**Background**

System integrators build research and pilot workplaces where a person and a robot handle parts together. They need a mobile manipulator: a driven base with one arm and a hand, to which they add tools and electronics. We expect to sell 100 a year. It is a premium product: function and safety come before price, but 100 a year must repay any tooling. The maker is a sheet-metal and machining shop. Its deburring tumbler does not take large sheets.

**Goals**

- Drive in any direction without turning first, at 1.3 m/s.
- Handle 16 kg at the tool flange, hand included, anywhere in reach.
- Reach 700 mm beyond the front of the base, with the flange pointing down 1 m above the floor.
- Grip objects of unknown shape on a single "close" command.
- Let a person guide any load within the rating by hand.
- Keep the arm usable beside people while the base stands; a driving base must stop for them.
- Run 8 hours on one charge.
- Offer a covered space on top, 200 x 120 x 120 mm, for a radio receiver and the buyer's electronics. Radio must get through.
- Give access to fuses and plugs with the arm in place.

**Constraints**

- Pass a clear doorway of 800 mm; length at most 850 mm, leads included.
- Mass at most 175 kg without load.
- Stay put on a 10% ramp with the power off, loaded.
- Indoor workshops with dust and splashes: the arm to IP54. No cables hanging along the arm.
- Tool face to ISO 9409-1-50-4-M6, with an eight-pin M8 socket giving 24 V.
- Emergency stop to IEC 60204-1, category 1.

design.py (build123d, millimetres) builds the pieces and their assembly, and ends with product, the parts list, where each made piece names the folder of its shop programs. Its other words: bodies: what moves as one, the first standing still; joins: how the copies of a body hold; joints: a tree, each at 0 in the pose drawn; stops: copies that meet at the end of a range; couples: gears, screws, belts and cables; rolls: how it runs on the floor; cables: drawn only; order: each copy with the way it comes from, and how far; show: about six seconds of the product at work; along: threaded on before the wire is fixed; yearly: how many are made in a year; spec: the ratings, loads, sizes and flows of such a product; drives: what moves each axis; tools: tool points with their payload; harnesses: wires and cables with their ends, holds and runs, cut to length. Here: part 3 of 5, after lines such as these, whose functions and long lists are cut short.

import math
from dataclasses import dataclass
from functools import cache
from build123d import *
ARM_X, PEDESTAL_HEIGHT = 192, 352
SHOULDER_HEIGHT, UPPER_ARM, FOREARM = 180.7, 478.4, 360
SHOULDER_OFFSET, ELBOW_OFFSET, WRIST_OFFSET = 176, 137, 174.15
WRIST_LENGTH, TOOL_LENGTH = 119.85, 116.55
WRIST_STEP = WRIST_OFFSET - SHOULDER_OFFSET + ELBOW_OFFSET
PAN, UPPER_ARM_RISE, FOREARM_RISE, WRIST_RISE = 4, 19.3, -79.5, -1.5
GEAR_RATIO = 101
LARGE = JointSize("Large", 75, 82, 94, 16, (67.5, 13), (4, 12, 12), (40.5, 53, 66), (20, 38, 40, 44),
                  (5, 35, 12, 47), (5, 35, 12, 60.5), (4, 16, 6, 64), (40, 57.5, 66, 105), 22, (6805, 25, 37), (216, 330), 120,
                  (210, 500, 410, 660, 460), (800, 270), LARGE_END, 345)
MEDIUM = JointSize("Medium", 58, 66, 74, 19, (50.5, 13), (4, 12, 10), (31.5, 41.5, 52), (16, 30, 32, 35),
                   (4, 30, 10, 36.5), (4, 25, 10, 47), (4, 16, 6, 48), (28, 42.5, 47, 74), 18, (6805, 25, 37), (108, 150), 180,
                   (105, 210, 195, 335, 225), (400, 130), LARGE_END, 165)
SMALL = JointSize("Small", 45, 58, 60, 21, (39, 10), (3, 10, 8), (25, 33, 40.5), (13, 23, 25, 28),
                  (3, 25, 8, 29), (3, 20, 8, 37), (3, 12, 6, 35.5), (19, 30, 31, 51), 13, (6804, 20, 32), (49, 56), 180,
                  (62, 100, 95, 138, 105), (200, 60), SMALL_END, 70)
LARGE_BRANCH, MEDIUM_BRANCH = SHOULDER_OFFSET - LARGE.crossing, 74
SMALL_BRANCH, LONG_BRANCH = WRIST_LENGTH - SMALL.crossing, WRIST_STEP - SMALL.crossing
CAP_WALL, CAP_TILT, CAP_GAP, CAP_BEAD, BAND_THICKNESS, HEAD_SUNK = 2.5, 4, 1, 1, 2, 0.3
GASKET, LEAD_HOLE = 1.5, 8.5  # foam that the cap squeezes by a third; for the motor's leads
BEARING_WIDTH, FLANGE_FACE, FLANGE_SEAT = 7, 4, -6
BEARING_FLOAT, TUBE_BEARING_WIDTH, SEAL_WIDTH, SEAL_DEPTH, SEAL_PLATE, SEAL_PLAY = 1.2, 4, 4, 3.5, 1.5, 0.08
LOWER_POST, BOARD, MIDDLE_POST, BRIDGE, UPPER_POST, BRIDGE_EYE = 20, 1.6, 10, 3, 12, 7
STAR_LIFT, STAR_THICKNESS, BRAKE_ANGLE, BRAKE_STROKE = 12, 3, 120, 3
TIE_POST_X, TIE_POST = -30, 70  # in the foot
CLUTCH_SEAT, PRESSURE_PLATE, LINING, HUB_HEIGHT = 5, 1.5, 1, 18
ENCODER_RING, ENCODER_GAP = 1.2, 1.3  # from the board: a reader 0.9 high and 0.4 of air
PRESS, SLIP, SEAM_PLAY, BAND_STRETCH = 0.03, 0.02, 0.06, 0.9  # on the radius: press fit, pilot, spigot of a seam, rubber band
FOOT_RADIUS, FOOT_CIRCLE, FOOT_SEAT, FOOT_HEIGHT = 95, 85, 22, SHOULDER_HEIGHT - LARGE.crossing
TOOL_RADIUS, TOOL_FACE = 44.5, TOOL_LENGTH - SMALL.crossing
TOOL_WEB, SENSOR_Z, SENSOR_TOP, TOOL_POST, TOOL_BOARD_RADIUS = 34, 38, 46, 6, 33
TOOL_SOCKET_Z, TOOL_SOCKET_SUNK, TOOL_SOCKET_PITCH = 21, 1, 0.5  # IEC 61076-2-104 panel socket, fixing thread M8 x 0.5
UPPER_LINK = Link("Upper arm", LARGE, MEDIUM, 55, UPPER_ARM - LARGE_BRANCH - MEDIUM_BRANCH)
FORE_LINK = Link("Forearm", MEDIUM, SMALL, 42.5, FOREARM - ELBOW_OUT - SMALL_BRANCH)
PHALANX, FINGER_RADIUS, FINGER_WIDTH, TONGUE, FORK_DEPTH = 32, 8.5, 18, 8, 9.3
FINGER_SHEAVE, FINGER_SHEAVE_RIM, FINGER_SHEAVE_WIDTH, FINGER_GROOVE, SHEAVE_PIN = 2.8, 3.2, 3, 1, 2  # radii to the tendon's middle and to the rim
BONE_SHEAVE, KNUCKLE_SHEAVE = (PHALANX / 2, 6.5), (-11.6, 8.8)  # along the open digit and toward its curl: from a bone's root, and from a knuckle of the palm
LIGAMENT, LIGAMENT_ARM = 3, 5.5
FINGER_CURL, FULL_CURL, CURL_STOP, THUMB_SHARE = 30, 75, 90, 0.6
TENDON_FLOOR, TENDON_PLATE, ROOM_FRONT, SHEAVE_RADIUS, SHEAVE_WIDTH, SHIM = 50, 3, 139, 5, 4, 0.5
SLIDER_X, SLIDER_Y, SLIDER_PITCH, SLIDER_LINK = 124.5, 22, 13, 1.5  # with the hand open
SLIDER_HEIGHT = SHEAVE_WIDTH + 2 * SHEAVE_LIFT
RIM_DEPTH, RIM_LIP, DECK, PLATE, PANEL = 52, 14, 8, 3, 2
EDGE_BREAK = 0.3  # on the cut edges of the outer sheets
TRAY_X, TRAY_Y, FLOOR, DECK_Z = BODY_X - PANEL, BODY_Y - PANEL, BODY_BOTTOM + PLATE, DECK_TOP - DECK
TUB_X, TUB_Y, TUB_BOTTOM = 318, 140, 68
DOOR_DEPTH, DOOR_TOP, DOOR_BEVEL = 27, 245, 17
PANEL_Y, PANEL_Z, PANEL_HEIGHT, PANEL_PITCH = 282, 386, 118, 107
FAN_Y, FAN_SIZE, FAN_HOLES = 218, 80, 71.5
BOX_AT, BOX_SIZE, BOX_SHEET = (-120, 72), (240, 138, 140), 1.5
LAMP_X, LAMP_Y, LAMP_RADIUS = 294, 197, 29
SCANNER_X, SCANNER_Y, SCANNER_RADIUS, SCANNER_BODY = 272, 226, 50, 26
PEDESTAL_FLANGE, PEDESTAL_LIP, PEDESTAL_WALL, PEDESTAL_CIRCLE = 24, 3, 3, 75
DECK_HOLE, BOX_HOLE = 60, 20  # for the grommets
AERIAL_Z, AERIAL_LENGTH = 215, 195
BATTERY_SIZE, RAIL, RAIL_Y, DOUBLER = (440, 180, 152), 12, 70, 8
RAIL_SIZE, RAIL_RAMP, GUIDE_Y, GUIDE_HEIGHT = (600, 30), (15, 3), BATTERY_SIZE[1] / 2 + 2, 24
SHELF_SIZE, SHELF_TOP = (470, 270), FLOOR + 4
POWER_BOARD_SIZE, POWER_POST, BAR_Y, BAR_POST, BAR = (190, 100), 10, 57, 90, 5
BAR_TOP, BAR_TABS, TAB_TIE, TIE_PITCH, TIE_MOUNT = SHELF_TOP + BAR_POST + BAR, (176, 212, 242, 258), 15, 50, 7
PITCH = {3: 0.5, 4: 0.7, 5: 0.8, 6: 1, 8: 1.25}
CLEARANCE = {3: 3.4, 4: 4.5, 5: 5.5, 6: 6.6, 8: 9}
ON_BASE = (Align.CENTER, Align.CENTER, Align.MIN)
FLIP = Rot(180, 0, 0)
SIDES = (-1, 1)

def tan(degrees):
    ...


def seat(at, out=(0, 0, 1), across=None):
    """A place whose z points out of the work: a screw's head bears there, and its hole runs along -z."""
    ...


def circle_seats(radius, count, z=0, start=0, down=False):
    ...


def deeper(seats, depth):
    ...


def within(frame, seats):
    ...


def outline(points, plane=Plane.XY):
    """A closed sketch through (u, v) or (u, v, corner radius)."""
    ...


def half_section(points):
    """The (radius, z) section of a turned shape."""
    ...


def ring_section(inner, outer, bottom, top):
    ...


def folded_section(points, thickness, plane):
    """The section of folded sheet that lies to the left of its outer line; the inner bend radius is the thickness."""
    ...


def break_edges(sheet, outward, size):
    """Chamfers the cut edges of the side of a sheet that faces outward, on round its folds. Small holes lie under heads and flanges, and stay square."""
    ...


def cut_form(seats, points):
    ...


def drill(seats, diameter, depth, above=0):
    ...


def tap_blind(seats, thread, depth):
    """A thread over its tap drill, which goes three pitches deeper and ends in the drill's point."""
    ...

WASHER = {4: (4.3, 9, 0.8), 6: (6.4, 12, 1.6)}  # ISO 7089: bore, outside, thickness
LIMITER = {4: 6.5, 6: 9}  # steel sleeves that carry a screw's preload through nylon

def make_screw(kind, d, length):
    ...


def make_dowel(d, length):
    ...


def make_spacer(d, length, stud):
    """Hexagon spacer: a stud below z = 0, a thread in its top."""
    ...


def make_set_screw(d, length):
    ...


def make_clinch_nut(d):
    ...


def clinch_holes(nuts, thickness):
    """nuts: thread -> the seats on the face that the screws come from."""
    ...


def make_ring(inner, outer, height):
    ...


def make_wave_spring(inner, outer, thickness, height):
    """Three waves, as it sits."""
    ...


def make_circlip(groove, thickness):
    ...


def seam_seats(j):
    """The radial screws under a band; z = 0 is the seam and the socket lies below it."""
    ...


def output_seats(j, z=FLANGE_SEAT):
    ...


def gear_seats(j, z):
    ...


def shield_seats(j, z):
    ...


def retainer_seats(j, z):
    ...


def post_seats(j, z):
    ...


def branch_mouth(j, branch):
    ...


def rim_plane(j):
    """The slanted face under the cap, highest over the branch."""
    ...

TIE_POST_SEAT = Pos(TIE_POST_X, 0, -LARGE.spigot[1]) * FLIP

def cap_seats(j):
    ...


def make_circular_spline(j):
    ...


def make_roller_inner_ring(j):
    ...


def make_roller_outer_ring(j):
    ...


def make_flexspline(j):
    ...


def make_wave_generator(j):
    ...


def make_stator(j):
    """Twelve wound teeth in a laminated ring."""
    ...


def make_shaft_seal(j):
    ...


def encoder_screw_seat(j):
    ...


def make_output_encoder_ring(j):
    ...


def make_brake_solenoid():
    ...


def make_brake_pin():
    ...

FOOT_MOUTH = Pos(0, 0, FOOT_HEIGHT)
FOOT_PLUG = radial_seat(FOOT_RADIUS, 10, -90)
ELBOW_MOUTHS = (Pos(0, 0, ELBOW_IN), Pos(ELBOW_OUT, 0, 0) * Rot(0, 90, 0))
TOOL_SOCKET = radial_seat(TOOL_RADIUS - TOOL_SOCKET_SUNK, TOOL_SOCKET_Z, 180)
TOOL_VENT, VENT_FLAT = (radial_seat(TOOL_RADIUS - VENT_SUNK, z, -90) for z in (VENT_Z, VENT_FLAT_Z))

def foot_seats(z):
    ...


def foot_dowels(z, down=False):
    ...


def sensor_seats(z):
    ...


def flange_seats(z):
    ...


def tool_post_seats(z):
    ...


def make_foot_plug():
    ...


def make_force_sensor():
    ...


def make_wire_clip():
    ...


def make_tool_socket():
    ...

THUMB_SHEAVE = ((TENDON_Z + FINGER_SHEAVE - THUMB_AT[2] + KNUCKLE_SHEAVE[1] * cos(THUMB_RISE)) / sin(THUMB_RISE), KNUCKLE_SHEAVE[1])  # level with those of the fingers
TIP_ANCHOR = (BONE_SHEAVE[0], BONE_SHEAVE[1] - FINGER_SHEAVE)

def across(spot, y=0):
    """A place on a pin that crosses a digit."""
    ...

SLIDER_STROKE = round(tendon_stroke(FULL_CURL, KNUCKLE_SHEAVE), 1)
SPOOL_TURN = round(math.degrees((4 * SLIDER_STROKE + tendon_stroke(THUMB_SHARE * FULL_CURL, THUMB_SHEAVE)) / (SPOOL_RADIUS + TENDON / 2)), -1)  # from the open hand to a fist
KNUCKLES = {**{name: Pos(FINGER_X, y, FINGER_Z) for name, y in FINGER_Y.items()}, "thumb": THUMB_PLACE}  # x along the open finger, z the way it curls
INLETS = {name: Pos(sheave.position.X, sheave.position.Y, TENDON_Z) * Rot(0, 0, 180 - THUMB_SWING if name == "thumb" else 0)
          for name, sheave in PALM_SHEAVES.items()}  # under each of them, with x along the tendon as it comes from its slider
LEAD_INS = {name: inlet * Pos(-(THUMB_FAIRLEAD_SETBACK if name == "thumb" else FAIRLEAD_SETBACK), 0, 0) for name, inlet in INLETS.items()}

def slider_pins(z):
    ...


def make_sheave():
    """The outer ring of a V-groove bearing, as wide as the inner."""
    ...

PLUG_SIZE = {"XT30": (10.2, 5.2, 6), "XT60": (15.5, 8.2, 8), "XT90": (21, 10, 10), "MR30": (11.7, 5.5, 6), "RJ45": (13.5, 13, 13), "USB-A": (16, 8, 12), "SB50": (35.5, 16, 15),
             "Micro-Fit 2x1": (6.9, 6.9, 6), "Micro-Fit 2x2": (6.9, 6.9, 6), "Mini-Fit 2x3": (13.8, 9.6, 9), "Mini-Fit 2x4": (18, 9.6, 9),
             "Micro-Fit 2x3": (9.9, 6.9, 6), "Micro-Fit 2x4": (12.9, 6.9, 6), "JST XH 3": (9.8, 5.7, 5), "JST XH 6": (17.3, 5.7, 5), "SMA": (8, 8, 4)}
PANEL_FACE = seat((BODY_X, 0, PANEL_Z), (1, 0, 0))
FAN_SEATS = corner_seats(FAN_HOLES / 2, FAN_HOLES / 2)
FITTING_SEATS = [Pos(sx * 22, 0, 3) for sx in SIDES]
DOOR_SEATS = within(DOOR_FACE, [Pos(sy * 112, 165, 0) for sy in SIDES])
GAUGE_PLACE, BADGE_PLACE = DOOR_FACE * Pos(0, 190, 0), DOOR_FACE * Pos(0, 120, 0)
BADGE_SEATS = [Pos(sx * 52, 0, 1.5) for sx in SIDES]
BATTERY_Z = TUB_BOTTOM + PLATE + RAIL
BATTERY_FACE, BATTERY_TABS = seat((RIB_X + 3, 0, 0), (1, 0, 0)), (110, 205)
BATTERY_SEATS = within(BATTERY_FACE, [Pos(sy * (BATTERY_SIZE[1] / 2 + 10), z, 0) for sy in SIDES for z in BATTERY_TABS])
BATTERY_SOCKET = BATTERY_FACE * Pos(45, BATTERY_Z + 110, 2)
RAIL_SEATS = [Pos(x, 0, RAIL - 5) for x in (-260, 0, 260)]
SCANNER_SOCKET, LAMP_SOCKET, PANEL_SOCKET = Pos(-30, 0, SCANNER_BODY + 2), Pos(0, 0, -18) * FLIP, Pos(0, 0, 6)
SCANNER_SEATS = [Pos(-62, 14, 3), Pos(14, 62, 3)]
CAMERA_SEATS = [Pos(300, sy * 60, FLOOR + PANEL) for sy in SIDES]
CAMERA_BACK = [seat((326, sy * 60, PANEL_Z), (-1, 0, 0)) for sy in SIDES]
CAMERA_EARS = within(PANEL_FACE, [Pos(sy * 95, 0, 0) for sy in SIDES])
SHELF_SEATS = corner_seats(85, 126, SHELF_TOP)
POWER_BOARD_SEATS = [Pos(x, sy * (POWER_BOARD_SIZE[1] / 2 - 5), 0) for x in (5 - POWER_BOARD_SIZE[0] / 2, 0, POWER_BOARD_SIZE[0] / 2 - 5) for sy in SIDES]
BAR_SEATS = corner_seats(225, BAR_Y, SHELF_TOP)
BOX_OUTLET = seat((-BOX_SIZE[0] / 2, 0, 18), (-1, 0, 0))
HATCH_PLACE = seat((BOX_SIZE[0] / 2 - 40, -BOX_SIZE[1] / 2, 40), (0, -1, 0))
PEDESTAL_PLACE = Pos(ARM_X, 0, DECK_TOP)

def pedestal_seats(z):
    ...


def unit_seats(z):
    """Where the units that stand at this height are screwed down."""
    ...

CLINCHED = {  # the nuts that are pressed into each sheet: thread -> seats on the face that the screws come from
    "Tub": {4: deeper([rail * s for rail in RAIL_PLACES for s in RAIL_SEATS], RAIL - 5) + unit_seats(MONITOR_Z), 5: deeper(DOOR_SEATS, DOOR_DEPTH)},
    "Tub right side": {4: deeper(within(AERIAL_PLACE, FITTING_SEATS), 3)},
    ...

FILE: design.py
def make_battery_door(edge_break=EDGE_BREAK):
    front, back, knee = TUB_X + DOOR_DEPTH, TUB_X + 0.5, TUB_BOTTOM + DOOR_BEVEL
    with BuildPart() as door:
        extrude(folded_section([(front - DOOR_BEVEL, TUB_BOTTOM), (front, knee), (front, DOOR_TOP), (back, DOOR_TOP)], PANEL, Plane.XZ), TUB_Y - 2.5 * PANEL, both=True)
        extrude(folded_section([(back, -TUB_Y), (front, -TUB_Y), (front, TUB_Y), (back, TUB_Y)], PANEL, Plane.XY.offset(knee + 3)), DOOR_TOP - knee - 8)
        fold = front - 2 * PANEL
        cheek = [(back, TUB_BOTTOM, 1), (front - DOOR_BEVEL, TUB_BOTTOM), (fold - 1, knee - 2 * PANEL - 1), (fold - 1, DOOR_TOP, 1), (back, DOOR_TOP, 1)]
        for sy in SIDES:  # the sides reach up to the top, and down along the bevel
            extrude(outline(cheek, Plane.XZ.offset(sy * (TUB_Y - PANEL / 2))), PANEL / 2, both=True)
        with BuildSketch(Plane(GAUGE_PLACE)):
            RectangleRounded(112, 52, 3)
        extrude(amount=-PANEL, mode=Mode.SUBTRACT)
        drill(DOOR_SEATS, CLEARANCE[5], PANEL)
        clinch_holes(CLINCHED["Battery door"], PANEL)
        break_edges(door, (1, 0, 0), edge_break)
    return door.part


def make_door_pull():
    with BuildPart() as pull:
        with BuildSketch():
            RectangleRounded(136, 72, 5)
        extrude(amount=3)
        with BuildSketch():
            RectangleRounded(111.5, 51.5, 3)
        extrude(amount=-12)
        with BuildSketch(Plane.XY.offset(3)):
            RectangleRounded(104, 44, 4)
        extrude(amount=-13, mode=Mode.SUBTRACT)
    return pull.part


def make_door_badge():
    with BuildPart() as badge:
        with BuildSketch():
            RectangleRounded(120, 22, 4)
        extrude(amount=1.5)
        drill(BADGE_SEATS, CLEARANCE[4], 1.5)
    return badge.part


def make_battery():
    length, width, height = BATTERY_SIZE
    with BuildPart() as battery:
        with Locations((BATTERY_FACE.position.X - length / 2, 0, BATTERY_Z)):
            Box(length, width, height, align=ON_BASE)
        fillet(battery.edges().filter_by(Axis.X), 4)
        with Locations(*[BATTERY_FACE * Pos(0, z, -1.5) for z in BATTERY_TABS]):
            Box(width + 35, 26, 3)
        drill(BATTERY_SEATS, CLEARANCE[5], 3)
        extrude(folded_section([(55, 0), (55, 34), (-55, 34), (-55, 0)], 4, Plane(BATTERY_FACE * Pos(0, BATTERY_Z + 55, 0) * Rot(90, 0, 0))), 8, both=True)  # handle
        cut_plug_socket(BATTERY_SOCKET, "SB50")
    return battery.part


def make_battery_rail():
    """Its front end is ramped to below the sill."""
    end = RAIL_SIZE[0] / 2
    with BuildPart() as rail:
        with BuildSketch():
            RectangleRounded(*RAIL_SIZE, 5)
        extrude(amount=RAIL)
        extrude(outline([(end - RAIL_RAMP[0], RAIL), (end, RAIL - RAIL_RAMP[1]), (end, RAIL)], Plane.XZ), RAIL_SIZE[1], both=True, mode=Mode.SUBTRACT)
        drill(RAIL_SEATS, CLEARANCE[4], RAIL)
        drill(RAIL_SEATS, 9, 0, above=5)
    return rail.part


def make_equipment_plate():
    with BuildPart() as shelf:
        with BuildSketch(Plane.XY.offset(FLOOR)):
            RectangleRounded(*SHELF_SIZE, 8)
        extrude(amount=SHELF_TOP - FLOOR)
        drill(SHELF_SEATS, CLEARANCE[4], 4)
        drill(unit_seats(SHELF_TOP) + BAR_SEATS, 4, 4)
        drill(within(Pos(0, 0, SHELF_TOP), POWER_BOARD_SEATS), 3, 4)
    return shelf.part


def make_lacing_bar():
    with BuildPart() as bar:
        with BuildSketch():
            SlotOverall(540, 12)
            with Locations(*[(sx * x, 0) for x in BAR_TABS for sx in SIDES]):
                SlotOverall(2 * TAB_TIE + 14, 6, rotation=90)
        extrude(amount=BAR)
        drill([Pos(sx * BAR_SEATS[-1].position.X, 0, BAR) for sx in SIDES], CLEARANCE[4], BAR)
    return bar.part


def make_power_board():
    with BuildPart() as board:
        Box(*POWER_BOARD_SIZE, BOARD, align=ON_BASE)
        drill(POWER_BOARD_SEATS, 3.2, 0, above=BOARD)
    return board.part


def make_camera_bracket():
    back = CAMERA_BACK[0].position.X + PANEL
    with BuildPart() as bracket:
        extrude(folded_section([(back - 38, FLOOR), (back, FLOOR), (back, PANEL_Z + 16)], PANEL, Plane.XZ), 72, both=True)
        drill(CAMERA_SEATS + CAMERA_BACK, CLEARANCE[4], PANEL)
        drill([seat((back, 0, PANEL_Z), (1, 0, 0))], 16, PANEL)
    return bracket.part


def make_deck_box(edge_break=EDGE_BREAK):
    length, width, height = BOX_SIZE
    with BuildPart() as box:
        extrude(folded_section([(length / 2, 0), (length / 2, height), (-length / 2, height), (-length / 2, 0)], BOX_SHEET, Plane.XZ), width / 2, both=True)
        drill([BOX_OUTLET], BOX_HOLE, BOX_SHEET)
        break_edges(box, (0, 0, 1), edge_break)
    return box.part


def box_side(window):
    half, side, top = BOX_SIZE[0] / 2 - BOX_SHEET, BOX_SIZE[1] / 2, BOX_SIZE[2] - BOX_SHEET
    with BuildPart() as wall:
        extrude(folded_section([(-side, top), (-side, 0), (20 - side, 0)], BOX_SHEET, Plane.YZ), half, both=True)
        fillet(wall.edges().filter_by(Axis.Y).group_by(Axis.Z)[-1], 2)
        clinch_holes(CLINCHED["Box right side"], BOX_SHEET)
        if window:
            with BuildSketch(Plane(HATCH_PLACE)):
                RectangleRounded(60, 50, 3)  # lets the radio through
            extrude(amount=-BOX_SHEET, mode=Mode.SUBTRACT)
    return wall.part


def make_box_right_side():
    return box_side(window=True)


def make_box_left_side():
    return box_side(window=False)


def make_box_hatch():
    with BuildPart() as hatch:
        with BuildSketch():
            RectangleRounded(70, 60, 2)
        extrude(amount=BOX_SHEET)
    return hatch.part

def make_grommet(bore, hole, wall):
    """Slit on one side, to go round a cable that has its plugs"""
    inner, outer = bore / 2, hole / 2
    with BuildPart() as grommet:
        revolve(half_section([(inner, -wall - 2), (outer, -wall - 2), (outer + 0.6, -wall), (outer, -wall), (outer, 0), (outer + 2.5, 0), (outer + 2.5, 2, 1), (inner, 2)]), Axis.Z)
    return grommet.part


def make_pedestal_tube():
    return make_ring(FOOT_RADIUS - PEDESTAL_WALL, FOOT_RADIUS, PEDESTAL_HEIGHT - 2 * PEDESTAL_LIP)


def pedestal_flange_section():
    pilot, top = FOOT_RADIUS - PEDESTAL_WALL - 0.2, PEDESTAL_FLANGE
    return half_section([(62, 0), (FOOT_RADIUS - 0.5, 0), (FOOT_RADIUS, 0.5), (FOOT_RADIUS, PEDESTAL_LIP), (pilot, PEDESTAL_LIP), (pilot, top - 1), (pilot - 1, top), (62, top)])


def make_pedestal_base():
    with BuildPart() as flange:
        revolve(pedestal_flange_section(), Axis.Z)
        drill(pedestal_seats(0), 8, PEDESTAL_FLANGE)
    return flange.part


def make_pedestal_head():
    """Takes the arm's foot: four M8 on a 170 circle and two 8 dowels."""
    with BuildPart() as flange:
        revolve(pedestal_flange_section(), Axis.Z)
        tap_blind(within(FLIP, foot_seats(0)), 8, 15)
        cut_form(foot_dowels(0, down=True), [(0, 0), (4, 0), (4, -13), (0, -13 - 4 / tan(59))])
    return flange.part


# The bought units of the base
def cut_plug_socket(mouth, plug):
    width, height, depth = PLUG_SIZE[plug]
    with Locations(mouth * Pos(0, 0, -1)):
        Box(width + 3, height + 3, 2)
    with Locations(mouth * Pos(0, 0, -depth / 2)):
        Box(width + 0.4, height + 0.4, depth, mode=Mode.SUBTRACT)
        Box(width / 2, 1, depth)  # the contacts


def make_boxed_unit(unit):
    length, width, height = unit.size
    with BuildPart() as case:
        Box(length, width, height, align=ON_BASE)
        fillet(case.edges().filter_by(Axis.Z), 3)
        Box(length + 26, width - 8, 2, align=ON_BASE)
        drill(unit.seats(), CLEARANCE[4], 2)
        for name, (plug, *_) in unit.sockets.items():
            cut_plug_socket(unit.mouth(name), plug)
    return case.part


def make_scanner():
    """Hangs head down through the tray's floor."""
    with BuildPart() as scanner:
        with BuildSketch():
            RectangleRounded(2 * SCANNER_RADIUS + 6, 2 * SCANNER_RADIUS + 6, 12)
        extrude(amount=SCANNER_BODY)
        cut_plug_socket(SCANNER_SOCKET, "RJ45")
        revolve(half_section([(0, 0), (SCANNER_RADIUS, 0), (SCANNER_RADIUS, -32), (SCANNER_RADIUS - 4, -62, 6), (0, -62)]), Axis.Z)
        with Locations(*deeper(SCANNER_SEATS, 1.5)):
            Box(22, 22, 3)
        drill(SCANNER_SEATS, CLEARANCE[4], 3)
    return scanner.part


def make_depth_camera():
    back = CAMERA_BACK[0].position.X + PANEL
    with BuildPart() as camera:
        with BuildSketch(Plane.YZ.offset(back)):
            with Locations((0, PANEL_Z)):
                RectangleRounded(165, 30, 5)
        extrude(amount=40)
        drill([seat((back + 40, y, PANEL_Z), (1, 0, 0)) for y in (-38, -10, 14, 38)], 11, 1.5)
        with BuildSketch(Plane(PANEL_FACE).offset(-PANEL)):
            SlotCenterToCenter(2 * CAMERA_EARS[1].position.Y, 14)
        extrude(amount=-8)
        drill(deeper(CAMERA_BACK + CAMERA_EARS, PANEL), 4, 8)
    return camera.part


def make_fan_frame():
    with BuildPart() as frame:
        with BuildSketch():
            RectangleRounded(FAN_SIZE, FAN_SIZE, 4)
            Circle(FAN_SIZE / 2 - 2, mode=Mode.SUBTRACT)
        extrude(amount=-25)
        with BuildSketch(Plane.XY.offset(-25)):
            Circle(16)
            Rectangle(FAN_SIZE - 2, 4)
            Rectangle(4, FAN_SIZE - 2)
        extrude(amount=3)
        revolve(ring_section(0, 4, -22, -6), Axis.Z)
        drill(FAN_SEATS, CLEARANCE[4], 25)
    return frame.part


def make_fan_rotor():
    with BuildPart() as rotor:
        revolve(half_section([(4.05, -21), (16, -21), (16, -3, 2), (0, -3), (0, -5.9), (4.05, -5.9)]), Axis.Z)
        with Locations(*circle_seats(25, 7, -12)):
            Box(22, 20, 1.2, rotation=(40, 0, 0))
    return rotor.part


def make_fan_guard():
    with BuildPart() as guard:
        with BuildSketch():
            RectangleRounded(FAN_SIZE + 4, FAN_SIZE + 4, 5)
            for radius in (38, 30, 22, 14):
                Circle(radius, mode=Mode.SUBTRACT)
                Circle(radius - 6)
            for angle in (45, 135):
                Rectangle(FAN_SIZE, 2.5, rotation=angle)
        extrude(amount=3)
        drill(FAN_SEATS, CLEARANCE[4], 0, above=3)
    return guard.part


def make_panel_latch():
    with BuildPart() as latch:
        with BuildSketch():
            RectangleRounded(30, 44, 3)
        extrude(amount=5)
        revolve(ring_section(0, 8, -12, 0), Axis.Z)
    return latch.part


def make_lamp_base():
    with BuildPart() as base:
        revolve(half_section([(0, -16), (10, -16), (10, 0), (LAMP_RADIUS, 0), (LAMP_RADIUS, 13, 1.5), (0, 13)]), Axis.Z)
        cut_plug_socket(LAMP_SOCKET, "Micro-Fit 2x2")
    return base.part


def make_lamp_dome():
    with BuildPart() as dome:
        revolve(half_section([(0, 13), (LAMP_RADIUS - 2, 13), (LAMP_RADIUS - 2, 42, 24), (0, 42)]), Axis.Z)
    return dome.part


def panel_fitting(section):
    """A fitting on an oval flange with two screws."""
    with BuildPart() as fitting:
        with BuildSketch():
            SlotOverall(56, 20)
        extrude(amount=3)
        revolve(half_section(section), Axis.Z)
        drill(FITTING_SEATS, CLEARANCE[4], 3)
    return fitting.part


def make_switch_body():
    return panel_fitting([(0, -36), (15, -36), (15, 0), (17, 0), (17, 12), (6.05, 12), (6.05, 4), (0, 4)])


def make_panel_socket(plug):
    with BuildPart() as socket:
        add(panel_fitting([(0, -24), (15, -24), (15, 0), (17, 0), (17, 6), (13, 6), (13, 4), (0, 4)]))
        cut_plug_socket(PANEL_SOCKET, plug)
    return socket.part


def make_radio_stop():
    return panel_fitting([(0, -24), (15, -24), (15, 0), (17, 0), (17, 10, 2), (5, 10), (4, 30, 3), (0, 30)])


def make_tie_mount():
    with BuildPart() as mount:
        Box(19, 19, 1.5, align=ON_BASE)
        Box(13, 5, TIE_MOUNT, align=ON_BASE)
        with Locations((0, 0, 1.5)):
            Box(8, 5, 3.5, align=ON_BASE, mode=Mode.SUBTRACT)
    return mount.part


def make_aerial():
    return panel_fitting([(0, -14), (6.5, -14), (6.5, 30), (5, 34), (6, 110), (4.5, AERIAL_LENGTH, 3), (0, AERIAL_LENGTH)])


def make_stop_mushroom():
    with BuildPart() as mushroom:
        revolve(half_section([(0, 8), (6, 8), (6, 16), (16, 16), (16, 27, 7), (0, 27)]), Axis.Z)
    return mushroom.part


def make_reset_cap():
    with BuildPart() as cap:
        revolve(half_section([(0, 6), (6, 6), (6, 14), (11, 14), (11, 18, 2), (0, 18)]), Axis.Z)
    return cap.part


def make_switch_knob():
    with BuildPart() as knob:
        revolve(half_section([(0, 4), (6, 4), (6, 12.5), (16, 12.5), (16, 16), (0, 16)]), Axis.Z)
        with BuildSketch(Plane.XY.offset(16)):
            SlotOverall(31, 9, rotation=90)
        extrude(amount=12)
    return knob.part


# ================================================================ the parts list, and where each copy goes
# Every screw in metal goes in with medium threadlocker.
pieces, shapes, places = {}, {}, {}
bodies = {"base": []}
joins, joints, couples, stops, drives, cords, order = [], [], [], [], [], [], []

STEEL, STAINLESS, ALLOY, SHEET_ALLOY, CASTING = "mild steel S235", "stainless steel 304", "aluminium 6061-T6", "aluminium 5052-H32", "aluminium A356"
BLACK, GLOSS_BLACK, GREY, PALE_BLUE, SLATE, BRIGHT = "#161616 paint", "#262421 paint", "#9a948c paint", "#bfe0e8 plastic", "#3c3a38 plastic", "aluminium"
STANDARD = {"Cap": "ISO4762 M", "Button": "ISO7380 M", "Countersunk": "ISO10642 M", "Tapping": "TAPPING "}
UP, DOWN, FORWARD = Pos(), FLIP, Rot(0, 90, 0)


def point(place, *local):
    return [round(v, 4) for v in (place * Pos(*local)).position]


def way(place, local=(0, 0, 1)):
    return [round(v, 7) for v in (place * Pos(local)).position - place.position]


def listed(name, entry, maker, *sizes):
    if name not in pieces:
        pieces[name], shapes[name] = entry, cache(lambda: maker(*sizes))
    return name


def made(name, material, finish, **more):
    folder = name.lower().replace(" ", "_")
    return listed(name, {"folder": folder, "material": material, "finish": finish, **more}, globals()["make_" + folder])


def bought(name, sold_as, maker, *sizes, **more):
    return listed(name, {"bought": sold_as, **more}, maker, *sizes)


def threads(seats, d, depth, male=False, pitch=None):
    return [{"male": male, "d": d, "pitch": pitch or PITCH[d], "from": point(s), "to": point(s, 0, 0, -depth)} for s in seats]


def dowel(d, length):
    return bought(f"Dowel {d}x{length}", f"ISO2338 {d}x{length}", make_dowel, d, length)


def spacer(d, length, stud):
    return bought(f"Spacer M{d}x{length}", f"hexagon spacer M{d} x {length}, male-female", make_spacer, d, length, stud, finish="zinc steel", material="steel",
                  threads=threads([Pos()], d, stud, male=True) + threads([Pos(0, 0, length)], d, min(length - 1, 2.5 * d)))


def copy_of(piece, body, place):
    places.setdefault(piece, []).append(place)
    name = f"{piece}-{len(places[piece])}"
    bodies.setdefault(body, []).append(name)
    return name


def copies(piece):
    return [place * shapes[piece]() for place in places[piece]]


def hinge(name, on, moves, place, **more):
    joints.append({"name": name, "type": "hinge", "on": on, "moves": moves, "at": point(place), "axis": way(place), **more})


class Bench:
    """A run of assembly steps. What is put on comes in against the z of the place given as its source."""

    def __init__(self, name=None):
        self.name, self.steps = name, [] if name else order

    def step(self, names, source, travel, **more):
        self.steps.append({"put": names, **(more or {"from": way(source), "travel": travel})})
        return names

    def put(self, piece, body, place, source=None, travel=60, **more):
        return self.step([copy_of(piece, body, place)], place if source is None else source, travel, **more)[0]

    def put_each(self, piece, body, seats, travel=40, **more):
        """One step for each direction that the copies come from."""
        names, batches = [copy_of(piece, body, s) for s in seats], {}
        for name, s in zip(names, seats):
            batches.setdefault(tuple(round(v, 3) for v in way(s)), (s, []))[1].append(name)
        for s, batch in batches.values():
            self.step(batch, s, travel, **more)
        return names

    def screws(self, kind, d, length, body, seats, **more):
        size = f"{STANDARD[kind]}{d}x{length}"
        return self.put_each(bought(f"{kind} screw {size.split()[1]}", size, make_screw, kind, d, length, finish="zinc steel"), body, seats, length + 12, **more)

    def put_clinched(self, piece, thickness, place, source=None, travel=60):
        """A sheet of the base, with its nuts pressed in beforehand."""
        sheet = copy_of(piece, "base", place)
        press = Bench(f"{sheet.lower()} with nuts")
        press.step([sheet], place, travel)
        for d, seats in CLINCHED[piece].items():
            nut = bought(f"Clinch nut M{d}", f"CLINCH M{d}", make_clinch_nut, d, finish="zinc steel")
            joins.extend([copy, sheet, "press"] for copy in press.put_each(nut, "base", [place * s * FLIP for s in deeper(seats, thickness)], 5))
        self.mount(press, place if source is None else source, travel)
        return sheet

    def mount(self, group, source, travel, **more):
        self.steps.append({"group": group.name, "steps": group.steps})
        self.step(["@" + group.name], source, travel, **more)


def join(a, b, how):
    joins.append([a, b, how])


# ---------------------------------------------------------------- arm
arm_joints = []  # name, size, place, branch and the copies that the wires end on


def ball_bearing(bench, j, place, source, shaft, seat_body, rotor):
    number, bore, outside = j.bearing
    middle = bore / 2 + 1.9
    inner = copy_of(bought(f"Bearing {number} inner ring", f"BEARING {number}", make_ring, bore / 2, middle, BEARING_WIDTH), rotor, place)
    outer = copy_of(bought(f"Bearing {number} outer ring", f"BEARING {number}", make_ring, middle + 0.05, outside / 2, BEARING_WIDTH), seat_body, place)
    bench.step([outer, inner], source, 30)
    join(inner, shaft, "press")  # k5
    return outer


def build_reducer(name, j, frame, output, body, output_body):
    """The shaft is pressed in on the bench, where the wave generator's hub can be backed up."""
    bench, rotor = Bench(f"{name} reducer"), f"{name} rotor"
    gear = f"strain wave reducer {GEAR_RATIO}:1, hat type with sealed crossed-roller bearing, {2 * j.gear_radii[2]:g} across"

    def gear_part(part, maker, k, on, place, **more):
        return copy_of(bought(f"{j.name} {part}", gear, maker, j, finish="steel", material="steel", grams=j.gear_grams[k], **more), on, place)

    flexspline = gear_part("flexspline", make_flexspline, 0, body, frame)
    cam = gear_part("wave generator", make_wave_generator, 1, rotor, frame)
    spline = gear_part("circular spline", make_circular_spline, 2, output_body, output)
    race_threads = threads(output_seats(j, j.gear_levels[0]), j.output_screws[0], j.gear_levels[1] - j.gear_levels[0] - 1)
    bench.step([flexspline, cam, spline, gear_part("roller outer ring", make_roller_outer_ring, 3, body, frame),
                gear_part("roller inner ring", make_roller_inner_ring, 4, output_body, output, threads=race_threads)], frame, 60)
    wall, size = Bench(f"{name} seal plate"), f"{2 * j.hub_radius:g} x {2 * (j.hub_radius + SEAL_DEPTH):g} x {SEAL_WIDTH}"
    plate = wall.put(made(f"{j.name} seal plate", ALLOY, BRIGHT), body, frame)
    seal = wall.put(bought(f"{j.end.name} shaft seal", f"radial shaft seal {size}", make_shaft_seal, j, finish="black rubber", material="rubber NBR", grams=3),
                    body, frame * Pos(0, 0, j.gear_levels[3] - SEAL_WIDTH), frame * FLIP, 10)
    bench.mount(wall, frame, 20)
    shaft = bench.put(made(f"{j.name} motor shaft", "alloy steel 42CrMo4", "steel"), rotor, frame)
    joins.extend([[seal, plate, "press"], [plate, flexspline, "glue"], [cam, shaft, "press"]])  # flange sealant under the plate
    turning = flexspline if j is LARGE else spline  # the two large joints stand on their outputs, and their housings turn
    couples.append({"follows": rotor, "drive": name, "ratio": -GEAR_RATIO, "between": [cam, turning], "unit": True})
    return bench, shaft


def build_clutch(name, j, place):
    """The brake star in its slip clutch: a pin that falls in at speed stops the star, and the linings take the energy."""
    bench, rotor, slipping, below, end = Bench(f"{name} clutch"), f"{name} rotor", f"{name} brake star", place * FLIP, j.end
    bore, plate_z = j.hub_radius + 0.15, STAR_LIFT - LINING - PRESSURE_PLATE

    def thread_on(piece, z, body=rotor):
        return bench.put(piece, body, place * Pos(0, 0, z), below, HUB_HEIGHT)

    hub = bench.put(made(f"{end.name} brake hub", "steel C45", "steel"), rotor, place)
    lining = bought(f"{end.name} friction washer", f"friction washer of organic lining, {2 * bore:g} x {2 * j.clutch_radius:g} x {LINING}", make_ring, bore, j.clutch_radius, LINING,
                    finish="#5a4632 plastic", grams=1.3)
    upper = thread_on(lining, STAR_LIFT + STAR_THICKNESS)
    star = thread_on(made(f"{end.name} brake star", "wear steel 450 HB", "blackened steel"), STAR_LIFT, slipping)
    thread_on(lining, STAR_LIFT - LINING)
    thread_on(made(f"{end.name} pressure plate", STAINLESS, "stainless steel"), plate_z)
    fitted = plate_z - CLUTCH_SEAT
    thread_on(bought(f"{j.name} clutch spring", f"nested wave spring for a {2 * j.hub_radius:g} shaft, 7 free, {j.clutch_newtons} N at {fitted:g}", make_wave_spring,
                     j.hub_radius + 0.4, j.hub_radius + 4, 0.8, fitted + 0.2, finish="stainless steel", material="spring steel", flexible=True), CLUTCH_SEAT)
    clip = thread_on(bought(f"Circlip {2 * j.hub_radius:g}", f"circlip DIN 471, {2 * j.hub_radius:g} x {end.circlip[1]}", make_circlip, *end.circlip,
                            finish="blackened steel", material="spring steel", flexible=True), CLUTCH_SEAT - end.circlip[1])
    join(clip, hub, "snap")
    hinge(f"{name} clutch", rotor, slipping, place * Pos(0, 0, STAR_LIFT), holds_by=[upper, star])
    return bench, hub


def finish_hub(bench, j, hub, place, rotor, output_body):
    """The tube's bearing and the encoder ring are bonded to the brake hub when the press is done with its face."""
    end = j.end
    (number, outside), middle, pocket = end.tube_bearing, j.tube_radius + 1.2, place * Pos(0, 0, STAR_LIFT + 1)
    sold_as = f"shielded ball bearing {number}, {2 * j.tube_radius:g} x {outside} x {TUBE_BEARING_WIDTH}"
    race, _ = bench.step([copy_of(bought(f"Bearing {number} {ring} ring", sold_as, make_ring, *radii, TUBE_BEARING_WIDTH, finish="steel", material="steel"), on, pocket)
                          for ring, radii, on in (("outer", (middle + 0.05, outside / 2), rotor), ("inner", (j.tube_radius, middle), output_body))], place, 10)
    # Both encoder rings have two tracks of 32 and 31 pole pairs on a steel back: absolute over a turn, and their fields die out within 2 mm.
    ring = bench.put(bought(f"{end.name} motor encoder ring", f"nonius magnetic encoder disc, 32/31 pole pairs, {2 * end.encoder[2]:g} across", make_ring,
                            j.tube_radius + 0.5, end.encoder[2], ENCODER_RING, finish="black plastic", material="steel"), rotor, place * Pos(0, 0, LOWER_POST - ENCODER_GAP - ENCODER_RING))
    joins.extend([[race, hub, "glue"], [ring, hub, "glue"]])


def build_wire_bridge(name, j, place, body, bundles):
    bench = Bench(f"{name} wire bridge")
    bridge, grips = bench.put(made(f"{j.name} wire bridge", SHEET_ALLOY, BRIGHT), body, place), {}
    for ref, eye, bundle in zip(("J1", "J2"), (place, place * Pos(*j.branch_eye)), bundles):
        grip = bench.put(bought(f"Wire grip {bundle:g}", f"rubber strain-relief grommet {BRIDGE_EYE} that grips a {bundle:g} mm bundle", make_grommet, bundle - 0.3, BRIDGE_EYE, BRIDGE,
                                finish="black rubber", material="rubber", grams=0.6), body, eye * Pos(0, 0, BRIDGE), travel=10)
        join(grip, bridge, "snap")
        grips[ref] = {"by": grip, "at": point(eye, 0, 0, BRIDGE / 2), "along": way(eye)}
    return bench, grips


THICK_BUNDLE, THIN_BUNDLE = 4.5, 2.5
BUNDLES = {"base": (THICK_BUNDLE, THICK_BUNDLE), "shoulder": (THICK_BUNDLE, THICK_BUNDLE), "elbow": (THIN_BUNDLE, THICK_BUNDLE)}  # from the tube and from the branch


def build_joint(name, j, housing_piece, branch, frame, output, body, output_body):
    """One joint on the bench. frame is the housing's place, and output the same axis as the socket that it is screwed to has it."""
    bench, rotor, below = Bench(f"{name} joint"), f"{name} rotor", frame * FLIP
    reach = j.crossing + j.crown
    housing = bench.put(made(housing_piece, CASTING, GREY), body, frame)
    reducer, shaft = build_reducer(name, j, frame, output, body, output_body)
    bench.mount(reducer, below, reach)
    bench.screws("Cap", *j.gear_screws[:2], body, within(frame, gear_seats(j, j.gear_levels[0] + 1)))

    motor = f"frameless brushless servo motor 48 V, {2 * j.stator[1]:g} x {j.stator[3] - j.stator[2]:g}"
    stator = copy_of(bought(f"{j.name} stator", motor, make_stator, j, finish="copper", material="steel", grams=j.motor_grams[0]), body, frame)
    magnets = copy_of(bought(f"{j.name} rotor", motor, make_ring, j.rotor_seat, j.stator[0] - 0.5, j.stator[3] - j.stator[2] - 6, finish="blackened steel", material="steel",
                             grams=j.motor_grams[1]), rotor, frame * Pos(0, 0, j.stator[2] + 3))
    bench.step([stator, magnets], frame, reach)
    joins.extend([[stator, housing, "glue"], [magnets, shaft, "glue"]])

    rear = Bench(f"{name} end shield")
    shield = rear.put(made(f"{j.name} end shield", ALLOY, BRIGHT), body, frame)
    join(ball_bearing(rear, j, frame * Pos(0, 0, j.shield_z), frame, shaft, body, rotor), shield, "press")
    sleeve = bought("Lead sleeve", "insulating sleeve 7.5 x 8.5 x 9", make_ring, LEAD_HOLE / 2 - 0.5, LEAD_HOLE / 2 - SLIP, BEARING_WIDTH + 2, finish="white plastic", material="PA6")
    join(rear.put(sleeve, body, frame * Pos(j.lead_radius, 0, j.shield_z - 2)), shield, "glue")
    rear.put(made(f"{j.end.name} retainer", STAINLESS, "stainless steel"), body, frame * Pos(0, 0, j.shield_top))
    rear.screws("Button", 3, 8, body, within(frame, retainer_seats(j, j.shield_top + 1.5)))
    bench.mount(rear, frame, reach)
    bench.screws("Cap", *j.shield_screws[:2], body, within(frame, shield_seats(j, j.shield_top)))

    brake, latch = frame * circle_seats(j.brake_radius, 1, j.shield_top, BRAKE_ANGLE)[0], "brake solenoid 48 V 2 W, pin thrown by its own spring"
    solenoid, pin = bench.step([copy_of(bought("Brake solenoid", latch, make_brake_solenoid, finish="zinc steel", grams=9, threads=threads([Pos()], 4, 6, male=True)), body, brake),
                                copy_of(bought("Brake pin", latch, make_brake_pin, finish="steel", grams=1.5), f"{name} brake pin", brake)], frame, reach)
    # The hub's 3 to 6 kN go down the shaft into an anvil under its front end, which is still bare; the housing hangs free, so no ball is loaded.
    # Then the joint is turned over onto the hub's face, and the front bearing is pressed on by its inner ring.
    hub_place = frame * Pos(0, 0, j.shield_top)
    clutch, hub = build_clutch(name, j, hub_place)
    bench.mount(clutch, frame, reach)
    join(hub, shaft, "press")

    front, race_z, race = Bench(f"{name} output"), FLANGE_FACE - BEARING_WIDTH, j.bearing[2] / 2
    ball_bearing(bench, j, output * Pos(0, 0, race_z), below, shaft, output_body, rotor)
    finish_hub(bench, j, hub, hub_place, rotor, output_body)
    flange = front.put(made(f"{j.name} output flange", "aluminium 7075-T6", BRIGHT), output_body, output)
    tube = front.put(made(f"{j.name} cable tube", STAINLESS, "stainless steel"), output_body, output)
    slide_ring = front.put(made(f"{j.name} slide ring", "PTFE", "grey plastic"), output_body, output, travel=reach)
    front.put(bought(f"Wave washer {j.bearing[2]}", f"wave washer for a {j.bearing[2]} bearing, 2.5 free, 40 N at {BEARING_FLOAT}", make_wave_spring, race - 2, race - 0.2, 0.3, BEARING_FLOAT + 0.2,
                     finish="stainless steel", material="spring steel", flexible=True), output_body, output * Pos(0, 0, race_z - BEARING_FLOAT), travel=reach)
    joins.extend([[tube, flange, "glue"], [slide_ring, flange, "press"]])  # retaining compound, which cures with the tube in its upper bearing
    bench.mount(front, below, reach)
    bench.screws("Cap", *j.output_screws[:2], output_body, within(output, output_seats(j)))
    if output_body == "base":
        bench.put(spacer(4, TIE_POST, 6), output_body, output * TIE_POST_SEAT)

    bench.put_each(spacer(3, LOWER_POST, 6), body, within(frame, post_seats(j, j.shield_top)), reach)
    board, top = bench.put(made(f"{j.name} drive board", "FR4", "green plastic"), body, frame * Pos(0, 0, j.board_z)), frame * Pos(0, 0, j.board_z + BOARD)
    slow = top * Pos(0, 0, ENCODER_GAP)  # its set screw lets it come off, and the board after it
    bench.put(bought(f"{j.end.name} output encoder ring", f"nonius magnetic encoder disc on a hub, 32/31 pole pairs, bore {2 * j.tube_radius:g}", make_output_encoder_ring, j,
                     finish="black plastic", material="steel", threads=threads(deeper([encoder_screw_seat(j)], -0.4), 2, 3.4, pitch=0.4)), output_body, slow)
    bench.put(bought("Set screw M2x3", "ISO4026 M2x3", make_set_screw, 2, 3, finish="blackened steel"), output_body, slow * encoder_screw_seat(j), travel=5)
    bench.put_each(spacer(3, MIDDLE_POST + BRIDGE + UPPER_POST, 6), body, within(top, post_seats(j, 0)[:-2]))
    bench.put_each(spacer(3, MIDDLE_POST, 6), body, within(top, post_seats(j, 0)[-2:]))
    bridge, grips = build_wire_bridge(name, j, top * Pos(0, 0, MIDDLE_POST), body, BUNDLES.get(name, (THIN_BUNDLE, THIN_BUNDLE)))
    bench.mount(bridge, frame, 40)
    posts = bench.put_each(spacer(3, UPPER_POST, 8), body, within(top, post_seats(j, MIDDLE_POST + BRIDGE)[-2:]))

    hinge(rotor, body, rotor, frame)
    drives.append({"joint": name, "by": [stator, magnets], "rated": j.torque[0], "peak": j.torque[1], "speed": j.speed, "brake": True})
    joints.append({"name": f"{name} brake", "type": "slide", "on": body, "moves": f"{name} brake pin", "at": point(brake), "axis": way(brake), "range": [0, BRAKE_STROKE],
                   "holds_by": [solenoid, pin]})
    stops.extend({"joint": f"{name} brake", "at": at, "between": [pin, solenoid]} for at in (0, BRAKE_STROKE))
    arm_joints.append({"name": name, "size": j, "frame": frame, "branch": branch, "body": body, "housing": housing, "board": board, "stator": stator,
                       "solenoid": solenoid, "posts": posts, "grips": grips})
    return bench


def build_link(link, body, place):
    """TIG welded with 5356 wire in a fixture that holds both spigots in line, dressed flush, then anodised."""
    bench = Bench(f"{link.name.lower()} link")
    tube = bench.put(made(f"{link.name} tube", ALLOY, BRIGHT), body, place)
    for end, source in (("flare", place * FLIP), ("end ring", place)):
        join(bench.put(made(f"{link.name} {end}", ALLOY, BRIGHT), body, place, source), tube, "weld")
    return bench


ARM_PLACE = PEDESTAL_PLACE * Pos(0, 0, PEDESTAL_HEIGHT)
SHOULDER_PLACE = ARM_PLACE * Pos(0, 0, SHOULDER_HEIGHT) * Rot(0, 0, PAN)
UPPER_ARM_PLACE = SHOULDER_PLACE * Pos(0, SHOULDER_OFFSET, 0) * Rot(0, -UPPER_ARM_RISE, 0)
FOREARM_PLACE = UPPER_ARM_PLACE * Pos(UPPER_ARM, -ELBOW_OFFSET, 0) * Rot(0, UPPER_ARM_RISE - FOREARM_RISE, 0)
WRIST_PLACE = FOREARM_PLACE * Pos(FOREARM, WRIST_STEP, 0) * Rot(0, FOREARM_RISE - WRIST_RISE, 0)
TOOL_PLACE = WRIST_PLACE * Pos(WRIST_LENGTH, 0, SMALL.crossing)
WIRE_CLIP_PLACE = TOOL_PLACE * tool_post_seats(TOOL_WEB - TOOL_POST - BOARD - MIDDLE_POST)[-1]
HAND_PLACE = TOOL_PLACE * Pos(0, 0, TOOL_FACE)
ELBOW_PLACE = FOREARM_PLACE * seat((0, 0, 0), (0, 1, 0))
J1 = SHOULDER_PLACE * seat((0, 0, -LARGE.crossing), (0, 0, 1), (0, 1, 0))
J2 = UPPER_ARM_PLACE * seat((0, -LARGE.crossing, 0), (0, 1, 0), (1, 0, 0))
J3 = UPPER_ARM_PLACE * seat((UPPER_ARM, -MEDIUM.crossing, 0), (0, 1, 0), (-1, 0, 0))
J4 = FOREARM_PLACE * seat((FOREARM, SMALL.crossing, 0), (0, -1, 0), (-1, 0, 0))
J5 = WRIST_PLACE * seat((SMALL.crossing, 0, 0), (-1, 0, 0), (0, -1, 0))
J6 = WRIST_PLACE * seat((WRIST_LENGTH, 0, SMALL.crossing), (0, 0, -1), (-1, 0, 0))


def build_tool_flange():
    bench, body = Bench("tool flange"), "tool"
    bench.put(made("Tool housing", ALLOY, BRIGHT), body, TOOL_PLACE)
    bench.put(bought("Force sensor", "six-axis force and torque sensor 160 N 10 N m, 3.3 V with I2C", make_force_sensor, finish="steel", material="steel", grams=290,
                     threads=threads(sensor_seats(SENSOR_Z) + flange_seats(SENSOR_TOP), 4, 7.5)), body, TOOL_PLACE)
    bench.screws("Cap", 4, 10, body, within(TOOL_PLACE, sensor_seats(TOOL_WEB)))
    bench.put(made("Tool flange", "aluminium 7075-T6", BRIGHT), body, TOOL_PLACE)
    bench.screws("Countersunk", 4, 10, body, within(TOOL_PLACE, flange_seats(TOOL_FACE - 6.5)))
    bench.put(bought("Tool socket", "panel socket M8, 8 pins, fixing thread M8 x 0.5, with leads", make_tool_socket, finish="nickel", grams=8,
                     threads=threads([Pos()], 8, 6, male=True, pitch=TOOL_SOCKET_PITCH)), body, TOOL_PLACE * TOOL_SOCKET)
    bench.screws("Button", 4, 6, body, [TOOL_PLACE * TOOL_VENT])
    bench.put_each(spacer(3, TOOL_POST, 3.5), body, within(TOOL_PLACE, tool_post_seats(TOOL_WEB)))
    bench.put(made("Tool board", "FR4", "green plastic"), body, TOOL_PLACE * Pos(0, 0, TOOL_WEB - TOOL_POST) * FLIP)
    *screws, post = within(TOOL_PLACE, tool_post_seats(TOOL_WEB - TOOL_POST - BOARD))
    bench.put(spacer(3, MIDDLE_POST, 6), body, post)
    bench.put(bought("Wire clip", "nylon P-clip for a 2.5 mm bundle", make_wire_clip, finish="white plastic", material="PA6"), body, WIRE_CLIP_PLACE)
    bench.screws("Button", 3, 6, body, [*screws, WIRE_CLIP_PLACE * Pos(0, 0, 1)])
    return bench


def build_arm():
    bench, seams = Bench("arm"), []

    def fasten(j, mouth, body, socket):
        bench.screws("Countersunk", *j.seam_screws[:2], body, within(mouth, seam_seats(j)))
        seams.append((j, mouth, body, socket))

    def last_housing():
        return arm_joints[-1]["housing"]

    mouth = ARM_PLACE * FOOT_MOUTH
    foot = bench.put(made("Foot", ALLOY, BRIGHT), "base", ARM_PLACE)
    join(bench.put(bought("Foot plug", "rubber blanking plug 11", make_foot_plug, finish="black rubber", material="rubber", grams=1), "base", ARM_PLACE * FOOT_PLUG), foot, "press")
    bench.mount(build_joint("base", LARGE, "Large housing", LARGE_BRANCH, J1, mouth, "shoulder", "base"), mouth, 40)
    fasten(LARGE, mouth, "base", foot)

    mouth, socket = J1 * branch_mouth(LARGE, LARGE_BRANCH), last_housing()
    bench.mount(build_joint("shoulder", LARGE, "Large housing", LARGE_BRANCH, J2, mouth, "upper arm", "shoulder"), mouth, 40)
    fasten(LARGE, mouth, "shoulder", socket)
    mouth = J2 * branch_mouth(LARGE, LARGE_BRANCH)
    bench.mount(build_link(UPPER_LINK, "upper arm", mouth), mouth, 40)
    fasten(LARGE, mouth, "upper arm", last_housing())

    mouth, (elbow_in, elbow_out) = J3 * branch_mouth(MEDIUM, MEDIUM_BRANCH), within(ELBOW_PLACE, ELBOW_MOUTHS)
    bench.mount(build_joint("elbow", MEDIUM, "Medium housing", MEDIUM_BRANCH, J3, elbow_in, "upper arm", "forearm"), mouth * FLIP, 40)
    fasten(MEDIUM, mouth, "upper arm", last_housing())
    fitting = bench.put(made("Elbow fitting", CASTING, GREY), "forearm", ELBOW_PLACE, elbow_in * FLIP)
    fasten(MEDIUM, elbow_in, "forearm", fitting)
    bench.mount(build_link(FORE_LINK, "forearm", elbow_out), elbow_out, 40)
    fasten(MEDIUM, elbow_out, "forearm", fitting)

    wrists = [("wrist 1", "Small housing", SMALL_BRANCH, J4, "forearm"), ("wrist 2", "Long small housing", LONG_BRANCH, J5, "wrist 1"),
              ("wrist 3", "Small housing", SMALL_BRANCH, J6, "wrist 2")]
    mouths = [frame * branch_mouth(SMALL, branch) for _, _, branch, frame, _ in wrists] + [TOOL_PLACE * FLIP]
    for (name, piece, branch, frame, body), mouth, output, carried in zip(wrists, mouths, mouths[1:], ("wrist 1", "wrist 2", "tool")):
        bench.mount(build_joint(name, SMALL, piece, branch, frame, output, body, carried), mouth * FLIP, 40)
        fasten(SMALL, mouth, body, last_housing())
    bench.mount(build_tool_flange(), TOOL_PLACE, 40)
    fasten(SMALL, mouths[-1], "tool", "Tool housing-1")

    for j, mouth, body, socket in seams:  # each band is stretched over the arm and let go in its seat; it is drawn as moulded
        join(bench.put(made(f"{j.name} band", "rubber NBR", "black rubber"), body, mouth * Pos(0, 0, -j.band_length), in_place="opened"), socket, "press")

    # Each axis turns 360 degrees either way from where its wires are laid straight; the controller stops short of where the arm would meet itself or the base
    for name, on, moves, place in (("base", "base", "shoulder", J1), ("shoulder", "shoulder", "upper arm", J2), ("elbow", "upper arm", "forearm", J3 * FLIP),
                                   ("wrist 1", "forearm", "wrist 1", J4 * FLIP), ("wrist 2", "wrist 1", "wrist 2", J5 * FLIP), ("wrist 3", "wrist 2", "tool", J6 * FLIP)):
        hinge(name, on, moves, place, range=[-360, 360])
    return bench


def close_joints(bench):
    for joint in arm_joints:
        j, frame, body = joint["size"], joint["frame"], joint["body"]
        bench.put(made(f"{j.name} gasket", "foam", "black rubber"), body, frame * rim_plane(j).offset((CAP_GAP - GASKET) / 2).location, frame)
        bench.put(made(f"{j.name} cap", "PC-ABS", PALE_BLUE), body, frame)
        bench.screws("Button", 3, 10, body, within(frame, cap_seats(j)))


# ---------------------------------------------------------------- hand
def screw_through_nylon(bench, piece, d, length, seats, wall):
    bore, outside, thickness = WASHER[d]
    sleeve = bought(f"Limiter M{d}", f"compression limiter sleeve {CLEARANCE[d]} x {LIMITER[d]} x {wall}", make_ring, CLEARANCE[d] / 2, LIMITER[d] / 2, wall, finish="zinc steel", material="steel")
    joins.extend([copy, piece, "glue"] for copy in bench.put_each(sleeve, "tool", deeper(seats, wall), 70))
    bench.put_each(bought(f"Washer M{d}", f"ISO7089 M{d}", make_ring, bore / 2, outside / 2, thickness, finish="zinc steel"), "tool", seats, 70)
    bench.screws("Cap", d, length, "tool", deeper(seats, -thickness))

def pin_knuckle(bench, body, place, fork):
    join(bench.put(dowel(3, FINGER_WIDTH), body, place * seat((0, -FINGER_WIDTH / 2, 0), (0, 1, 0)), travel=25), fork, "glue")


def put_finger_sheave(bench, name, body, place, source):
    bench.put(made("Finger sheave", "phosphor bronze", "bronze"), name, place, source, 20)
    hinge(name, body, name, place)


def pin_tendon(bench, body, place, bone):
    """The pin of a sheave, or of a tendon's eye."""
    length = FINGER_WIDTH - 2
    join(bench.put(dowel(SHEAVE_PIN, length), body, place * Pos(0, 0, -length / 2), travel=25), bone, "glue")


def along(body, place):
    return [body, point(place), way(place, (1, 0, 0))]


def build_finger(bench, name, pulled_by, stroke):
    """Three phalanges; gives the way of the tendon from the palm to the tip.
    The ligament is beaded fast in each bone, stretched 12, 30 and 50% over root, middle and tip (4, 9 and 14 N), so that the root curls first and the finger wraps."""
    share, knuckle = THUMB_SHARE if name == "thumb" else 1, HAND_PLACE * KNUCKLES[name]
    finger, on, fork, curl = Bench(name), "tool", None, share * FINGER_CURL
    tendon = [along("tool", HAND_PLACE * spot[name]) for spot in (LEAD_INS, INLETS)]
    if name == "thumb":
        tendon.append(along("tool", knuckle * Pos(THUMB_SHEAVE[0], 0, THUMB_SHEAVE[1] - FINGER_SHEAVE)))
    ligament = [along("tool", knuckle * Pos(-PHALANX / 2, 0, -LIGAMENT_ARM))]
    place = root = knuckle * Rot(0, -curl, 0)
    for part in ("root", "middle", "tip"):
        body, axis = f"{name} {part}", place * Rot(90, 0, 0)
        bone = finger.put(made("Fingertip" if part == "tip" else "Phalanx", "PA12", SLATE), body, place, place * FORWARD, 30)
        if part != "tip":
            put_finger_sheave(finger, f"{body} sheave", body, place * across(BONE_SHEAVE), place)
        pin_tendon(finger, body, place * across(TIP_ANCHOR if part == "tip" else BONE_SHEAVE), bone)
        if fork:
            pin_knuckle(finger, on, place, fork)
        hinge(body, on, body, axis, range=[-curl, CURL_STOP - curl])
        stops.extend({"joint": body, "at": at - curl, "between": [bone, fork or "Palm-1"]} for at in (0, CURL_STOP))
        # Knuckles and digits share the stroke as what is held lets them, here evenly
        couples.append({"follows": body, "drive": pulled_by, "ratio": share * FULL_CURL / stroke, "cable": True})
        tendon.append(along(body, place * Pos(TIP_ANCHOR[0], 0, TIP_ANCHOR[1])))
        ligament = [ligament[-1], *(along(body, place * Pos(x, 0, -LIGAMENT_ARM)) for x in (0, PHALANX / 2))]
        cords.append({"d": LIGAMENT, "finish": "black rubber", "through": ligament})
        on, fork, place = body, bone, place * Pos(PHALANX, 0, 0) * Rot(0, -curl, 0)
    bench.mount(finger, root * FORWARD, 30)
    return tendon


def put_sheave(bench, name, body, floor, lift):
    """Its inner ring lies between two small rings, which leave the outer one free."""
    def ring(kind, height):
        return bought(f"Sheave {kind}", f"stainless {kind} ring 3.1 x 5 x {height:g}", make_ring, 1.55, 2.5, height, finish="stainless steel", material="stainless steel")

    sold_as, place = f"V-groove ball bearing 3 x {2 * SHEAVE_RADIUS + 2} x {SHEAVE_WIDTH}", floor * Pos(0, 0, lift)
    bench.put(ring("shim" if lift == SHIM else "spacer", lift), body, floor, travel=10)
    bench.step([copy_of(bought("Sheave inner ring", sold_as, make_ring, 1.5, 2.6, SHEAVE_WIDTH, finish="steel", material="steel"), body, place),
                copy_of(bought("Sheave", sold_as, make_sheave, finish="steel", material="steel"), name, place)], place, 10)
    bench.put(ring("shim", SHIM), body, place * Pos(0, 0, SHEAVE_WIDTH), travel=10)
    hinge(name, body, name, place * Pos(0, 0, SHEAVE_WIDTH / 2))
    return body, place * Pos(0, 0, SHEAVE_WIDTH / 2)


def wrap(body, centre, start, end, radius=SHEAVE_RADIUS):
    """A tendon's way round a sheave, from one angle to another."""
    step = 90 if end > start else -90
    return [[body, point(centre * Rot(0, 0, angle), radius, 0, 0), way(centre * Rot(0, 0, angle + step), (1, 0, 0))] for angle in range(start, end + step, step)]


def build_slider(bench, name, y):
    """Two sheaves between two links: the running tendon pulls the rear one, and the front one balances a pair of fingers."""
    drawn = SLIDER_STROKE * FINGER_CURL / FULL_CURL
    slider, place, link = Bench(name), HAND_PLACE * Pos(SLIDER_X - drawn, y, TENDON_FLOOR + 0.1), made("Slider link", STAINLESS, "stainless steel")
    links = [slider.put(link, name, place)]
    pins = slider.put_each(dowel(3, round(SLIDER_HEIGHT)), name, within(place, slider_pins(0)), 10)
    sheaves = [put_sheave(slider, f"{name} {end} sheave", name, place * pin, SHIM) for end, pin in zip(("rear", "front"), slider_pins(SLIDER_LINK))]
    links.append(slider.put(link, name, place * Pos(0, 0, SLIDER_HEIGHT - SLIDER_LINK)))
    joins.extend([pin, plate, "press"] for pin in pins for plate in links)
    bench.mount(slider, place, 40)
    ends = [round(at - drawn, 2) for at in (0, SLIDER_STROKE)]
    joints.append({"name": name, "type": "slide", "on": "tool", "moves": name, "at": point(place), "axis": way(place, (-1, 0, 0)), "range": ends})
    stops.extend({"joint": name, "at": at, "between": [links[1], "Palm pad-1"]} for at in ends)
    couples.append({"follows": name, "drive": "grip", "ratio": SLIDER_STROKE / SPOOL_TURN, "cable": True})
    return sheaves
